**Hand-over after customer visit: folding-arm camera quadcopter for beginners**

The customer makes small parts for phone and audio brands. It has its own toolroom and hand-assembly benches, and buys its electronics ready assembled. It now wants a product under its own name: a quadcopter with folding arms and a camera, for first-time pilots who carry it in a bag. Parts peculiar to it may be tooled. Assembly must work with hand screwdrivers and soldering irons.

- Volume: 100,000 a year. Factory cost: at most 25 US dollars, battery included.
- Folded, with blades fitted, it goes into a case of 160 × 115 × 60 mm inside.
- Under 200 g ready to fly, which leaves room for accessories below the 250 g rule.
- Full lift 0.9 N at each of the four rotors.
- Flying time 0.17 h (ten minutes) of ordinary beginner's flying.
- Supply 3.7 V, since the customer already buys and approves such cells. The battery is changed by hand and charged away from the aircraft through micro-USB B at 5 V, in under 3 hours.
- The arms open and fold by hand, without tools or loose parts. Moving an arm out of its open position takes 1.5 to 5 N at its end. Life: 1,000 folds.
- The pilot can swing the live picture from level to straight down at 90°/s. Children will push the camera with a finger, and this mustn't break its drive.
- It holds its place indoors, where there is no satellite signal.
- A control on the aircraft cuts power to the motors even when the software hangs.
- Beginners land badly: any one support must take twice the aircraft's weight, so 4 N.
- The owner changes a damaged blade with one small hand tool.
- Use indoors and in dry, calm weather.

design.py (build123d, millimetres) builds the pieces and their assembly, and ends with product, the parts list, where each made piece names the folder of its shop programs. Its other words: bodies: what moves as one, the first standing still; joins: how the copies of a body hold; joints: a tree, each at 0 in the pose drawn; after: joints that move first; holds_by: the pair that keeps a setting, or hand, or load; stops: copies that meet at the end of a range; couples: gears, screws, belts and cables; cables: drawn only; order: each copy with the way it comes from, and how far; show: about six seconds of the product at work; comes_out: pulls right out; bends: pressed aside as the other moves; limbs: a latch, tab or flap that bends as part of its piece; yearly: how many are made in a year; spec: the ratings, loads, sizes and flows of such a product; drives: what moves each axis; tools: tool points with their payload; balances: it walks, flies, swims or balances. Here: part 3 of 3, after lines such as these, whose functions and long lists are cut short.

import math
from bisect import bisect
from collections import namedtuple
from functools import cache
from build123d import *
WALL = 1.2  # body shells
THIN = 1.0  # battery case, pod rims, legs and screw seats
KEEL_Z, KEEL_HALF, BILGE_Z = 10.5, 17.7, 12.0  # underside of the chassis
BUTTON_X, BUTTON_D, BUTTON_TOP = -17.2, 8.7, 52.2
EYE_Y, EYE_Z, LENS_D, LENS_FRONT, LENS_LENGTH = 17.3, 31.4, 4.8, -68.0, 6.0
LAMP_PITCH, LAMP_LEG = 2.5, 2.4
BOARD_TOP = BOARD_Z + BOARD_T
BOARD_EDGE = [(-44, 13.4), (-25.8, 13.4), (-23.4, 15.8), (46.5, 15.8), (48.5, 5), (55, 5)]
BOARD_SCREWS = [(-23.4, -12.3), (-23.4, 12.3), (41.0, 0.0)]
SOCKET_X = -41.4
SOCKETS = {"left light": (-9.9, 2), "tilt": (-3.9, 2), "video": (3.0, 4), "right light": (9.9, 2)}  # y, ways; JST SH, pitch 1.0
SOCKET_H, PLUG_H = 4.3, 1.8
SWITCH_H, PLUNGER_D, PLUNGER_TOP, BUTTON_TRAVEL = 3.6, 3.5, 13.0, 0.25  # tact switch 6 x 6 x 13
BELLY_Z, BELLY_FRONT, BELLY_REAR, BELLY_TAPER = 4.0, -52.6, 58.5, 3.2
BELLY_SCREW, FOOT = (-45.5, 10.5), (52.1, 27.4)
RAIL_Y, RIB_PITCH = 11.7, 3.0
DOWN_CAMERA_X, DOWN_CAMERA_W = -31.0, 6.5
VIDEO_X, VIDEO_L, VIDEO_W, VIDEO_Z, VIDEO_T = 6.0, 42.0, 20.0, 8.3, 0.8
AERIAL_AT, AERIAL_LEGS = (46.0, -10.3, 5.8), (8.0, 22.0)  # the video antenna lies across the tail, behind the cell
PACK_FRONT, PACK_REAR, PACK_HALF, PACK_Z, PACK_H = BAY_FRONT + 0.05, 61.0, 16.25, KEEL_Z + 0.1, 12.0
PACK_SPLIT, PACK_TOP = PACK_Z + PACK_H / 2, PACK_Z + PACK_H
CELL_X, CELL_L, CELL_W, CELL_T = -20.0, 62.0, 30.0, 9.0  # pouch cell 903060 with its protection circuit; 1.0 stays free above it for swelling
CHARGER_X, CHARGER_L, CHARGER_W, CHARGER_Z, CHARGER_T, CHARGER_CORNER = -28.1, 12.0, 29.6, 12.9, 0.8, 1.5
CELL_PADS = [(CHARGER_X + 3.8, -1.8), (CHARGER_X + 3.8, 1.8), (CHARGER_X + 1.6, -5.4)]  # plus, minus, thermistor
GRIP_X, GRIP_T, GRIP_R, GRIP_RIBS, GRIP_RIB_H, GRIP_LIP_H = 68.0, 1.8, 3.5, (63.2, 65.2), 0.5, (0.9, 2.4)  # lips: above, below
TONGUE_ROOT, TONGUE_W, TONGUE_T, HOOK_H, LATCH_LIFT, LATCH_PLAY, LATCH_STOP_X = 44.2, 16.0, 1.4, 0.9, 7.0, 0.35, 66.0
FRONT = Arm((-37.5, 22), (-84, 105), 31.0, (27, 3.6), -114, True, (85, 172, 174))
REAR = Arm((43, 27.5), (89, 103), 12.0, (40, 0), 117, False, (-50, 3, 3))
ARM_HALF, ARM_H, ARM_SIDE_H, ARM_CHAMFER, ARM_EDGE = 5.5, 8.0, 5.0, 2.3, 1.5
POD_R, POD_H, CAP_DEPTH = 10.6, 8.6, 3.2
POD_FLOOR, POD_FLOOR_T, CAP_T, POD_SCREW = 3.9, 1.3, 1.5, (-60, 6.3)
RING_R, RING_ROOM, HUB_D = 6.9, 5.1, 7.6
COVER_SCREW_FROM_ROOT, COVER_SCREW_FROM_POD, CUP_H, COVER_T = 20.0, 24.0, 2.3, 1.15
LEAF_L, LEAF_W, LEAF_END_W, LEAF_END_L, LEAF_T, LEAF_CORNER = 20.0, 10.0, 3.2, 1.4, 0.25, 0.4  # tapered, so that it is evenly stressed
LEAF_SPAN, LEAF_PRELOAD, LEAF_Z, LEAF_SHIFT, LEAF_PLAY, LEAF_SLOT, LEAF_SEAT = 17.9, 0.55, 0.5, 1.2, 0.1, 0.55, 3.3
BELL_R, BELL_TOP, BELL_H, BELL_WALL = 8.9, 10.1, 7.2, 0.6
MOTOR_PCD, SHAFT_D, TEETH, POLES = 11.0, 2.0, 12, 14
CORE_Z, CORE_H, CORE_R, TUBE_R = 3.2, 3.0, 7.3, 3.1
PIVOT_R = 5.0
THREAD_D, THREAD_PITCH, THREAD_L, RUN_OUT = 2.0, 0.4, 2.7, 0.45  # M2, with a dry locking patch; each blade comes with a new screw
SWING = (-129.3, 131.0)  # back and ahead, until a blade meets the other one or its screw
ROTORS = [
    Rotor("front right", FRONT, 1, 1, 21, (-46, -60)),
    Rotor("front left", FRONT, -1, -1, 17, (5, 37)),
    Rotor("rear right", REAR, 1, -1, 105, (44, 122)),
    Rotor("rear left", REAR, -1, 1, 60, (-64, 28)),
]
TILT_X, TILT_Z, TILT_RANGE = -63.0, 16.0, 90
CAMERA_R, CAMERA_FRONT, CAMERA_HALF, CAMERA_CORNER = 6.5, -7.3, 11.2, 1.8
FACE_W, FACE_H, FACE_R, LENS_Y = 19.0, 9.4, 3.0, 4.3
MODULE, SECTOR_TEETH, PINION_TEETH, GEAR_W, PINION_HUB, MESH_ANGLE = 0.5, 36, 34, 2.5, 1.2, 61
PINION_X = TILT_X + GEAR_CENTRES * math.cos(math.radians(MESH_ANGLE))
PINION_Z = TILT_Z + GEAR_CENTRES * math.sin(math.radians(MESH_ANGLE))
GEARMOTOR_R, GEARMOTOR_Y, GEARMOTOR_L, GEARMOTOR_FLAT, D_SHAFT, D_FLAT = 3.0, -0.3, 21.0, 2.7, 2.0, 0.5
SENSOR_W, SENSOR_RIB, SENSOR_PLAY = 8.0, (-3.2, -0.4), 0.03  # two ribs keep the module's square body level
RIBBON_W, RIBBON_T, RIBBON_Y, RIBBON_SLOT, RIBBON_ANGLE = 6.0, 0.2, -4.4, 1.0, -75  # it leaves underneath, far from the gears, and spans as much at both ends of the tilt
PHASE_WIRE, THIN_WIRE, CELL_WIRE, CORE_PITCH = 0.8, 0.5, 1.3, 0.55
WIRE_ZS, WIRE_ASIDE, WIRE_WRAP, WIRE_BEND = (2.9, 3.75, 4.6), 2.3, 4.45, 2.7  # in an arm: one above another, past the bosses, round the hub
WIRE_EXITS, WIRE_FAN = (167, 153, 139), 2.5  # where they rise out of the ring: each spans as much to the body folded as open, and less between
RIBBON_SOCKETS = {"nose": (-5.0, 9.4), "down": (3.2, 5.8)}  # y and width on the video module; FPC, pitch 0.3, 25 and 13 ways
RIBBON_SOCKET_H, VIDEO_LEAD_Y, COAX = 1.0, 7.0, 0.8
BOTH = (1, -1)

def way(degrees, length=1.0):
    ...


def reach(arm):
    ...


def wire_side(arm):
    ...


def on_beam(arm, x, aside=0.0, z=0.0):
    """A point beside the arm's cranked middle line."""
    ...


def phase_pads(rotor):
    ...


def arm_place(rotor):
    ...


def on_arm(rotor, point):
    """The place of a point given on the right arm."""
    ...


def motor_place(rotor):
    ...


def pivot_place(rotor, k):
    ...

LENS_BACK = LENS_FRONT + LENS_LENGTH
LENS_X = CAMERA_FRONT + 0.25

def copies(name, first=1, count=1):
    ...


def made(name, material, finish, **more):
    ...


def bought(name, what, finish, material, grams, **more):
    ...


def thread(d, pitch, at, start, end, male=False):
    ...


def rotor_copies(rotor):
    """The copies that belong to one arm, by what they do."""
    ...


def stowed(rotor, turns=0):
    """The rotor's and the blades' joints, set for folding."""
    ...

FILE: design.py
def rotor_joints(rotor):
    name, parts = rotor.name, PARTS[rotor.name]
    after = stowed(rotor)
    if rotor.arm is FRONT:  # the leg passes only once the rear arm is folded
        rear = next(r for r in ROTORS if r.arm is REAR and r.side == rotor.side)
        after = stowed(rear) | {f"{rear.name} fold": REAR.fold} | after
    return [{"name": f"{name} fold", "type": "hinge", "on": "body", "moves": f"{name} arm", "at": list(arm_place(rotor).position), "axis": [0, 0, rotor.side * wire_side(rotor.arm)],
             "range": [0, abs(rotor.arm.fold)], "after": after, "holds_by": [parts["leaf"], parts["arm"]], "lifted": rotor.arm.leg},
            {"name": f"{name} rotor", "type": "hinge", "on": f"{name} arm", "moves": f"{name} bell", "at": list(motor_place(rotor).position), "axis": [0, 0, rotor.sense]},
            *({"name": f"{name} blade {k + 1}", "type": "hinge", "on": f"{name} bell", "moves": f"{name} blade {k + 1}", "at": list(pivot_place(rotor, k).position), "axis": UP,
               "range": sorted(rotor.sense * limit - rotor.swings[k] for limit in SWING), "after": {f"{name} blade {2 - k}": -rotor.swings[1 - k]}, "holds_by": "load"}  # spinning holds a blade out; at rest only friction holds it
              for k in (0, 1))]


def put(what, side=None, travel=30):
    return {"put": [what] if isinstance(what, str) else what} | ({"from": list(side), "travel": travel} if side else {})


def arm_group(rotor):
    parts = PARTS[rotor.name]
    return {"group": f"{rotor.name} arm", "steps": [put(parts["arm"]), put(parts["stator"] + parts["rotor"], UP), put(parts["motor screws"], DOWN), put(parts["cover"], DOWN), put(parts["cover screws"], DOWN, 50)]}


def cable(d, colour, *points):
    """points: body, place and direction."""
    return {"d": d, "finish": f"{colour} plastic", "through": [[body, [round(v, 2) for v in at], [round(v, 3) for v in Vector(to).normalized()]] for body, at, to in points]}


def phase_wire(rotor, k):
    """From the winding, through the pod's floor and along the arm, round the hub, up out of the ring and over the leaf to the board."""
    arm, side = rotor.arm, rotor.side
    length, sense, z, spread = reach(arm), wire_side(arm), WIRE_ZS[k], 1.1 * (1 - k) * wire_side(arm)
    low, drop = (COVER_T + POD_FLOOR - POD_FLOOR_T) / 2, length - 4.8
    way_in = [(Vector(drop, spread, height), DOWN) for height in (POD_FLOOR + CORE_Z - 0.9, low + WIRE_BEND)] + [(Vector(x, spread, low), FORE) for x in (drop - WIRE_BEND, length - POD_R)]
    way_in += [(on_beam(arm, x, sense * WIRE_ASIDE, z), on_beam(arm, x - 1) - on_beam(arm, x)) for x in (length - COVER_SCREW_FROM_POD, arm.crank[0] + 6, COVER_SCREW_FROM_ROOT, RING_ROOM + 0.5)]
    rise = ARM_H - 0.4 - z
    turn = math.degrees(rise / WIRE_WRAP)
    for angle, slope in ((45, 0), *((WIRE_EXITS[k] - turn * (1 - way(slope).Y), slope) for slope in (0, 45, 90))):
        way_in.append((way(sense * angle, WIRE_WRAP) + Vector(0, 0, z + rise * (1 - way(slope).X)), way(sense * (angle + 90), way(slope).X) + Vector(0, 0, way(slope).Y)))
    way_in.append((way_in[-1][0] + Vector(UP), UP))
    points = [(f"{rotor.name} arm", on_arm(rotor, p).position, on_arm(rotor, p + Vector(to)).position - on_arm(rotor, p).position) for p, to in way_in]
    (x, y), fan, inward = phase_pads(rotor)[2 - k], arm.hinge[0] + sense * WIRE_FAN * (1 - k), (0, -side, 0)
    above = arm.z + LEAF_Z + LEAF_W + 1.4
    if arm is FRONT:
        points += [("body", (fan, side * 12.5, above + 1), inward), ("body", (-29, side * (4.5 + 1.2 * k), above), AFT), ("body", (x, y, BOARD_TOP + 2), DOWN), ("body", (x, y, BOARD_TOP), DOWN)]
    else:
        riser, over = side * (BOARD_EDGE[3][1] + 1.3), BOARD_TOP + WIRE_BEND + 0.3
        slant = Vector(x - fan, y - riser).normalized()
        points += [("body", (fan, riser + side * WIRE_BEND, above), inward), ("body", (fan, riser, above + WIRE_BEND), UP), ("body", (fan, riser, over - WIRE_BEND), UP),
                   ("body", Vector(fan, riser, over) + slant * WIRE_BEND, slant), ("body", Vector(x, y, over) - slant * WIRE_BEND, slant), ("body", (x, y, BOARD_TOP), DOWN)]
    return cable(PHASE_WIRE, ("red", "black", "blue")[k], *points)


def plug_top(name, aside=0.0):
    return "body", (SOCKET_X, SOCKETS[name][0] + aside, BOARD_TOP + SOCKET_H + PLUG_H), DOWN


def lamp_wire(side, pole):
    x, y, top = LENS_BACK + 1 + LAMP_LEG - 0.3, side * EYE_Y + pole * LAMP_PITCH / 2, plug_top("right light" if side > 0 else "left light", pole / 2)
    return cable(THIN_WIRE, "red" if pole < 0 else "black", ("body", (x, y, EYE_Z + 0.25), UP), ("body", (x + 4, y - side * 4.5, EYE_Z + 6), (1, -side, 0.2)),
                 ("body", (SOCKET_X - 3, top[1][1], top[1][2] + 3), AFT), top)


def tilt_wire(pole):
    x, y, top = PINION_X + 1.2 + pole * 0.7, GEARMOTOR_Y - GEARMOTOR_L, plug_top("tilt", -pole / 2)
    return cable(THIN_WIRE, "red" if pole > 0 else "blue", ("body", (x, y, PINION_Z + 0.6), LEFT), ("body", (x, y - 1.7, PINION_Z + 2.3), UP), ("body", (x, y, PINION_Z + 4), RIGHT),
                 ("body", (x + 2, y + 10, PINION_Z + 4.3), (0.5, 1, 0.2)), ("body", (SOCKET_X - 3, top[1][1], top[1][2] + 3), AFT), top)


def side_by_side(d, colours, pitch, points):
    """The cores of one lead; points: of its middle."""
    return [cable(d, colour, *((body, Vector(at) + Vector(RIGHT) * pitch * (k - (len(colours) - 1) / 2), to) for body, at, to in points)) for k, colour in enumerate(colours)]


def video_lead():
    """From the plug, down the chassis' window and past the downward camera, to the pads under the video module."""
    (x, y, z), low = plug_top("video")[1], VIDEO_Z - THIN_WIRE / 2
    way_down = [((x, y, z), UP), ((x - 2.4, y + 0.7, z + 2.4), (-1, 0.4, 0)), ((x - 4.8, y + 1.4, z), DOWN), ((x - 4.8, y + 1.4, PINION_Z - 6), DOWN), ((x - 4.8, y + 0.5, KEEL_Z), DOWN),
                ((x - 1.8, y + 0.5, KEEL_Z - 3), AFT), ((DOWN_CAMERA_X - 5, VIDEO_LEAD_Y, low - 1), AFT), ((VIDEO_X - VIDEO_L / 2, VIDEO_LEAD_Y, low), AFT), ((VIDEO_X - VIDEO_L / 2 + 2, VIDEO_LEAD_Y, low), AFT)]
    return side_by_side(THIN_WIRE, ("black", "white", "yellow", "red"), CORE_PITCH, [("body", *p) for p in way_down])


def ribbon_end(name):
    return "body", (VIDEO_X - VIDEO_L / 2, RIBBON_SOCKETS[name][0], VIDEO_Z + VIDEO_T + RIBBON_SOCKET_H / 2), AFT

def nose_ribbon(aside):
    """One line along the flat ribbon: from the module's side, down through the shell's slot, into the belly's notch, and in a slack bow to its socket."""
    out, y, low = Vector(way(RIBBON_ANGLE).X, 0, way(RIBBON_ANGLE).Y), RIBBON_Y + aside, BELLY_Z + WALL + 1
    x, edge, z = TILT_X + LENS_X + 7.6, LENS_Y - SENSOR_W / 2, TILT_Z - SENSOR_W / 2 - 0.2
    past, (_, (end_x, end_y, end_z), _) = aside - (RAIL_Y + DOWN_CAMERA_W / 2 + THIN - 0.45) / 2, ribbon_end("nose")
    return cable(RIBBON_T, RIBBON, ("camera", (x, edge, z + edge - y), LEFT), ("camera", (x + 0.3, y, z), (0.3, 0, -1)), ("camera", Vector(TILT_X, y, TILT_Z) + out * CAMERA_R, out),
                 ("body", (BELLY_FRONT - 0.6, y, KEEL_Z - WALL / 2), AFT), ("body", (BELLY_FRONT + 2.4, y, KEEL_Z - WALL / 2), AFT), ("body", (BELLY_SCREW[0] + 2, y, low), AFT),
                 ("body", (DOWN_CAMERA_X - 5, past, low), AFT), ("body", (DOWN_CAMERA_X + 5, past, low), AFT), ("body", (end_x, end_y + aside, end_z), AFT))


def video_leads():
    """Each ribbon is drawn by its edges and its middle."""
    down = [("body", (DOWN_CAMERA_X + DOWN_CAMERA_W / 2, 0, BELLY_Z + WALL + 3.4), AFT), ribbon_end("down")]
    coax = [("body", (VIDEO_X + VIDEO_L / 2, 2 - VIDEO_W / 2, VIDEO_Z + VIDEO_T / 2), AFT), ("body", Vector(AERIAL_AT) - Vector(8, 0, 0), AFT), ("body", AERIAL_AT, AFT)]
    return [*video_lead(), *(nose_ribbon(k * RIBBON_W / 2) for k in (-1, 0, 1)), *side_by_side(RIBBON_T, [RIBBON] * 3, RIBBON_SOCKETS["down"][1] / 2 - THIN, down), cable(COAX, "grey", *coax)]


def cell_leads():
    foot = CHARGER_Z + CHARGER_T
    return [cable(d, colour, ("battery", (CELL_X, y, foot + 4.3), FORE), ("battery", (x, y, foot), DOWN))
            for (x, y), d, colour in zip(CELL_PADS, (CELL_WIRE, CELL_WIRE, THIN_WIRE), ("red", "black", "white"))]


UP, DOWN, AFT, FORE, RIGHT, LEFT = (0, 0, 1), (0, 0, -1), (1, 0, 0), (-1, 0, 0), (0, 1, 0), (0, -1, 0)
PARTS = {r.name: rotor_copies(r) for r in ROTORS}
GREY, BLACK, RIBBON = "#cfd0cb plastic", "#1c1b20 plastic", "#a8641c"
MOTOR = "brushless outrunner motor 1503, 3000 rpm/V, 3.7 V 4 A, 12 slots, 14 poles"
GEARMOTOR = "planetary gear motor 6 x 21, 700:1, 2 mm D shaft, 3.7 V 0.25 A at stall"
SWITCH = "tact switch 6 x 6 x 13, 12 V 50 mA"
BLADE_THREAD = [thread(THREAD_D, THREAD_PITCH, Vector(), -THREAD_L, -THREAD_PITCH, True)]
CAMERA_COPIES = ["Camera shell right-1", "Camera shell left-1", "Camera face-1", "Nose camera-1", "Film tab-1"]
PACK_COPIES = ["Battery tray-1", "Battery lid-1", "Cell-1", "Cell pad-1", "Charge board-1", "Battery socket-1", *copies("Pack screw", 1, 4)]
ON_BOARD = ["Battery header-1", "Power switch-1", *copies("Lead socket", 1, 3), "Video socket-1", "Antenna-1"]
SHOW_TURNS = 6

product = {
    "name": "Folding-arm camera quadcopter",
    "yearly": 100000,
    "balances": True,
    "pieces": {
        **made("Chassis", "ABS", GREY), **made("Canopy", "ABS", GREY), **made("Belly cover", "ABS", GREY), **made("Power button", "ABS", GREY),
        **made("Tail light", "PC", "#eeecf4 plastic"), **made("Visor", "PC", BLACK), **made("Headlight lens", "PC", "clear"),
        **{k: v for end in ("Front", "Rear") for kind in ("arm", "cover") for side in ("right", "left") for k, v in made(f"{end} {kind} {side}", "ABS", GREY).items()},
        **made("Detent leaf", "stainless spring steel 301", "stainless steel", flexible=True),
        **made("Blade A", "PA6", BLACK), **made("Blade B", "PA6", BLACK),
        **made("Bright blade screw", "cold-heading steel C10C", "zinc steel", folder="blade_screw", threads=BLADE_THREAD),
        **made("Black blade screw", "cold-heading steel C10C", "blackened steel", folder="blade_screw", threads=BLADE_THREAD),
        **made("Camera shell right", "ABS", GREY), **made("Camera shell left", "ABS", GREY), **made("Camera pod", "ABS", GREY),
        **made("Camera face", "PC", "#4a4a4d plastic"), **made("Film tab", "PET", "#5f9c8c plastic"),
        **made("Tilt pinion", "acetal (POM)", "white plastic"), **made("Clutch hub", "acetal (POM)", "white plastic"),
        **made("Motor strap", "stainless spring steel 301", "stainless steel", flexible=True),
        **made("Battery tray", "ABS", GREY), **made("Battery lid", "ABS", GREY), **made("Cell pad", "foam", "black foam"),
        **made("Flight board", "FR4", "#1d4f9c plastic"), **made("Charge board", "FR4", "#1f6b3a plastic"),
        **bought("Motor base", MOTOR, "aluminium", "aluminium", 0.4, threads=[thread(1.6, 0.35, way(a, MOTOR_PCD / 2), 0, 1.8) for a in (0, 120, 240)]),
        **bought("Stator core", MOTOR, "#4c6b45 paint", "steel", 1.7), **bought("Stator winding", MOTOR, "copper", "copper", 1.4), **bought("Motor bearing", MOTOR, "steel", "steel", 0.2),
        **bought("Motor bell", MOTOR, "chrome", "steel", 2.8, threads=[thread(THREAD_D, THREAD_PITCH, way(a, PIVOT_R), BELL_TOP - RUN_OUT, BELL_TOP - THREAD_L) for a in (0, 180)]),
        **bought("Magnet ring", MOTOR, "nickel", "neodymium", 0.9), **bought("Motor shaft", MOTOR, "steel", "steel", 0.25),
        **bought("Tilt motor", GEARMOTOR, "steel", "steel", 1.6), **bought("Tilt motor shaft", GEARMOTOR, "steel", "steel", 0.1),
        **bought("Nose camera", "camera module 8 x 8, 1080p, 3.3 V 0.3 W, with ribbon", "black plastic", "plastic", 0.7),
        **bought("Down camera", "optical flow camera module 6.5 x 6.5, 3.3 V 0.1 W, with ribbon", "black plastic", "plastic", 0.4),
        **bought("Video module", "WiFi video module for two cameras, 3.7 V 0.9 W", "#1f6b3a plastic", "FR4", 3.0),
        **bought("Antenna", "wire antenna 2.4 GHz", "grey plastic", "copper", 0.05), **bought("Video antenna", "wire antenna 2.4 GHz with coaxial lead", "grey plastic", "copper", 0.1),
        **bought("Cell", "lithium polymer pouch cell 3.7 V 1600 mAh 15C with protection circuit and thermistor", "aluminium", "lithium polymer", 31),
        **bought("Battery header", "blade battery connector, 6 ways at 2.5, 7 A a way, male", "black plastic", "plastic", 1.4),
        **bought("Battery socket", "blade battery connector, 6 ways at 2.5, 7 A a way, female", "black plastic", "plastic", 0.9),
        **bought("Power switch", SWITCH, "black plastic", "plastic", 0.2), **bought("Switch plunger", SWITCH, "black plastic", "plastic", 0.1),
        **bought("Lead socket", "JST SH socket, 2 ways, 1 A", "white plastic", "plastic", 0.05), **bought("Lead plug", "JST SH plug, 2 ways, 1 A", "white plastic", "plastic", 0.03),
        **bought("Video socket", "JST SH socket, 4 ways, 1 A", "white plastic", "plastic", 0.08), **bought("Video plug", "JST SH plug, 4 ways, 1 A", "white plastic", "plastic", 0.05),
        **bought("Barometer foam", "open-cell foam cap 6 x 6 x 3", "black foam", "foam", 0.01),
        **bought("Headlight lamp", "white 3 mm light-emitting diode, 3 V 20 mA, legs cropped", "white plastic", "plastic", 0.08),
        "Motor screw": {"bought": "ISO7045 M1.6x3"}, "Hinge screw": {"bought": "TAPPING 1.7x8"}, "Nose screw": {"bought": "TAPPING 1.7x6"}, "Belly screw": {"bought": "TAPPING 1.7x6"},
        "Foot screw": {"bought": "TAPPING 1.7x8"}, "Cover screw": {"bought": "TAPPING 1.4x5"}, "Pod screw": {"bought": "TAPPING 1.4x5"},
        "Strap screw": {"bought": "TAPPING 1.4x4"}, "Board screw": {"bought": "TAPPING 1.4x4"}, "Module screw": {"bought": "TAPPING 1.4x4"},
        "Pack screw": {"bought": "TAPPING 1.4x6"}, "Clutch ring": {"bought": "ORING 4x1"},
    },
    "bodies": {
        "body": ["Chassis-1"],
        **{f"{name} arm": [p["arm"], p["cover"], *p["stator"], *p["motor screws"], *p["cover screws"]] for name, p in PARTS.items()},
        **{f"{name} bell": p["rotor"] + p["blade screws"] for name, p in PARTS.items()},
        **{f"{name} blade {k + 1}": [p["blades"][k]] for name, p in PARTS.items() for k in (0, 1)},
        "camera": CAMERA_COPIES, "pinion": ["Tilt pinion-1", "Clutch ring-1", "Clutch hub-1", "Tilt motor shaft-1"], "battery": PACK_COPIES, "button": ["Power button-1", "Switch plunger-1"],
    },
    "joins": [
        ["Tail light-1", "Canopy-1", "glue"],
        *([f"Headlight lens-{k}", "Visor-1", "glue"] for k in (1, 2)), *([f"Headlight lamp-{k}", f"Headlight lens-{k}", "glue"] for k in (1, 2)),
        ["Camera shell left-1", "Camera shell right-1", "glue"], ["Nose camera-1", "Camera shell right-1", "glue"], ["Film tab-1", "Camera face-1", "glue"],
        ["Clutch hub-1", "Tilt motor shaft-1", "press"],  # only a push fit: the flat drives it, and a rib of the chassis keeps it on
        ["Clutch ring-1", "Clutch hub-1", "press"], ["Tilt pinion-1", "Clutch ring-1", "press"],  # the clutch: a push on the camera slips here, and spares the gearbox
        ["Power button-1", "Switch plunger-1", "rests"],
        *([part, "Flight board-1", "solder"] for part in ON_BOARD), ["Barometer foam-1", "Flight board-1", "glue"],
        *([f"Lead plug-{k}", f"Lead socket-{k}", "press"] for k in (1, 2, 3)), ["Video plug-1", "Video socket-1", "press"],  # the plugs' own friction lock
        ["Down camera-1", "Belly cover-1", "glue"], ["Video antenna-1", "Belly cover-1", "glue"],
        ["Cell-1", "Battery tray-1", "glue"], ["Cell pad-1", "Cell-1", "glue"],  # double-sided tape
        ["Battery socket-1", "Charge board-1", "solder"],
    ],
    "joints": [
        *(joint for rotor in ROTORS for joint in rotor_joints(rotor)),
        {"name": "camera tilt", "type": "hinge", "on": "body", "moves": "camera", "at": [TILT_X, 0, TILT_Z], "axis": LEFT, "range": [0, TILT_RANGE]},
        {"name": "tilt pinion", "type": "hinge", "on": "body", "moves": "pinion", "at": [PINION_X, 0, PINION_Z], "axis": LEFT},
        {"name": "battery", "type": "slide", "on": "body", "moves": "battery", "at": [0, 0, PACK_SPLIT], "axis": AFT, "range": [0, 100], "comes_out": True,
         "after": {"latch": LATCH_LIFT}, "holds_by": ["Battery tray-1", "Belly cover-1"]},
        {"name": "power button", "type": "slide", "on": "body", "moves": "button", "at": [BUTTON_X, 0, BOARD_TOP], "axis": DOWN, "range": [0, BUTTON_TRAVEL],
         "holds_by": ["Power switch-1", "Switch plunger-1"]},
    ],
    "limbs": [{"name": "latch", "of": "Battery tray-1", "box": [[TONGUE_ROOT, -TONGUE_W / 2 - 0.3, PACK_Z - 3], [GRIP_X + 0.3, TONGUE_W / 2 + 0.3, PACK_Z + TONGUE_T + 0.3]],
               "at": [TONGUE_ROOT, 0, PACK_Z + TONGUE_T / 2], "axis": LEFT, "range": [0, LATCH_LIFT]}],
    "stops": [
        # a folded front arm that is squeezed further flexes 1.2 and then bears on the canopy with its pod, not its root
        *({"joint": f"{r.name} fold", "at": at, "between": [PARTS[r.name]["arm"], "Canopy-1"]} for r in ROTORS for at in (0, abs(r.arm.fold))),
        *({"joint": "camera tilt", "at": at, "between": ["Camera shell right-1", "Camera pod-1"]} for at in (0, TILT_RANGE)),
        {"joint": "latch", "at": LATCH_LIFT, "between": ["Battery tray-1", "Battery lid-1"]},
        {"joint": "battery", "at": 0, "between": ["Battery tray-1", "Chassis-1"]},
        *({"joint": "power button", "at": at, "between": ["Switch plunger-1", "Power switch-1"]} for at in (0, BUTTON_TRAVEL)),
    ],
    "bends": [[p["leaf"], p["arm"]] for p in PARTS.values()],
    "couples": [{"follows": "tilt pinion", "drive": "camera tilt", "ratio": -SECTOR_TEETH / PINION_TEETH, "between": ["Tilt pinion-1", "Camera shell right-1"]}],
    "drives": [
        *({"joint": f"{name} rotor", "by": [p["stator"][0], p["rotor"][0]], "rated": 0.007, "peak": 0.009, "speed": 45000} for name, p in PARTS.items()),
        {"joint": "camera tilt", "by": ["Tilt motor-1", "Tilt motor shaft-1"], "rated": 0.01, "peak": 0.02, "speed": 90},
    ],
    "tools": [{"on": "Nose camera-1", "at": [TILT_X + LENS_X, LENS_Y, TILT_Z], "payload_kg": 0}],
    # Rails. Battery: one cell, 3.7 V, 4.4 A in hover and 13 A at most, by the cell's leads, the charge board's pours and three blades a pole. On the flight board it feeds the button's latch, and
    #   by the main switch the rotors' drivers and the headlights; by a regulator that the latch enables 3.0 V, 0.1 A for controllers, gyro, barometer, radio and tail light;
    #   by a switch that falls off with that rail 0.6 A for video module, cameras and tilt driver. Off, it gives under 5 uA.
    #   USB 5 V, 0.7 A: step-down charger for 0.8 A, with the cell's thermistor on its third lead.
    # Rotors, 3.1 A at most: each has a sensorless driver of six power transistors on the flight board, and three wires through its arm, soldered and glued at the board; no brake or encoder.
    # Tilt motor, 0.25 A at stall: a DRV8837 bridge that gives it a third of the voltage, and two wires to the tilt plug. The pilot aims it by sight; at the ends the clutch slips.
    # Headlights, 20 mA at most: a low-side switch, and two wires each.
    # Video module: four cores to the video plug, a ribbon from each camera, and a coaxial lead to its antenna.
    # Stop: the button toggles the latch, which needs no controller and breaks the supply of all drives. The handset's command shuts the drivers.
    "cables": [*(phase_wire(r, k) for r in ROTORS for k in range(3)), *(lamp_wire(s, pole) for s in BOTH for pole in BOTH), *(tilt_wire(pole) for pole in BOTH), *video_leads(), *cell_leads()],
    "order": [
        put("Chassis-1"),
        {"group": "tilt drive", "steps": [put(["Tilt motor-1", "Tilt motor shaft-1"]), *(put(part, RIGHT) for part in ("Clutch hub-1", "Clutch ring-1", "Tilt pinion-1"))]},
        put("@tilt drive", UP), put("Motor strap-1", UP), put(copies("Strap screw", 1, 2), UP),
        {"group": "camera front", "steps": [put("Camera face-1"), put("Nose camera-1", AFT)]},
        {"group": "camera", "steps": [put("Camera shell right-1"), put("@camera front", LEFT), put("Camera shell left-1", LEFT), put("Film tab-1", FORE)]},
        put("@camera", (-math.cos(math.radians(MESH_ANGLE)), 0, -math.sin(math.radians(MESH_ANGLE)))),
        *(put(f"{part}-{k}", side) for k, side in ((1, RIGHT), (2, LEFT)) for part in ("Camera pod", "Pod screw")),
        {"group": "flight board", "steps": [put("Flight board-1"), put("Battery header-1", DOWN), put(["Power switch-1", "Switch plunger-1"], UP), put([*ON_BOARD[2:], "Barometer foam-1"], UP)]},
        put([p["leaf"] for p in PARTS.values()], UP, 50), *(arm_group(r) for r in ROTORS),
        # the motors' wires are soldered on the bench, from the board's bare underside; board and arms then go in together
        put(["@flight board", *(f"@{name} arm" for name in PARTS)], UP, 50), put(copies("Board screw", 1, len(BOARD_SCREWS)), UP), put("Power button-1", UP),
        {"group": "visor", "steps": [put("Visor-1"), put(copies("Headlight lens", 1, 2), AFT), put(copies("Headlight lamp", 1, 2), AFT)]},
        put("@visor", UP),
        # the ribbons are plugged in from above while the belly lies open beside the chassis; its video lead then goes up through the floor's window
        {"group": "belly", "steps": [put("Belly cover-1"), put("Video module-1", UP), put(copies("Module screw", 1, 2), UP), put(["Down camera-1", "Video antenna-1"], UP)]},
        put("@belly", DOWN), put(copies("Belly screw", 1, 2), DOWN), put([*copies("Lead plug", 1, 3), "Video plug-1"], UP),
        {"group": "canopy", "steps": [put("Canopy-1"), put("Tail light-1", UP)]},
        put("@canopy", UP, 50), put(copies("Hinge screw", 1, 4) + copies("Nose screw", 1, 2) + copies("Foot screw", 1, 2), DOWN, 50),
        {"group": "charge board", "steps": [put("Charge board-1"), put("Battery socket-1", UP)]},
        {"group": "cell", "steps": [put("Cell-1"), put("Cell pad-1", AFT)]},
        {"group": "battery", "steps": [put("Battery tray-1"), put("@charge board", UP), put("@cell", UP), put("Battery lid-1", UP), put(copies("Pack screw", 1, 4), DOWN)]},
        put("@battery", AFT, 105),
        *(put([p["blades"][k] for p in PARTS.values()], UP) for k in (0, 1)), put([s for p in PARTS.values() for s in p["blade screws"]], UP),
    ],
    "show": [
        {"light": True, "seconds": 0.2},
        {"move": {f"{r.name} blade {k + 1}": -r.swings[k] for r in ROTORS for k in (0, 1)} | {f"{name} rotor": 360 for name in PARTS}, "seconds": 0.8},
        {"move": {f"{name} rotor": 360 * (SHOW_TURNS - 2) for name in PARTS} | {"camera tilt": TILT_RANGE}, "seconds": 1.5, "steady": True},
        {"move": {f"{r.name} rotor": stowed(r, SHOW_TURNS)[f"{r.name} rotor"] for r in ROTORS} | {"camera tilt": 0}, "seconds": 1.3, "steady": True},
        {"move": {k: v for r in ROTORS for k, v in stowed(r, SHOW_TURNS).items()}, "seconds": 0.6},
        {"move": {f"{r.name} fold": abs(r.arm.fold) for r in ROTORS if r.arm is REAR}, "seconds": 0.9},
        {"move": {f"{r.name} fold": abs(r.arm.fold) for r in ROTORS if r.arm is FRONT}, "seconds": 0.9},
    ],
    "spec": {"grams": 154, "volts": 3.7, "run_hours": 0.17, "loads": [{"on": p["rotor"][0], "newtons": 0.9, "way": UP} for p in PARTS.values()]},
}
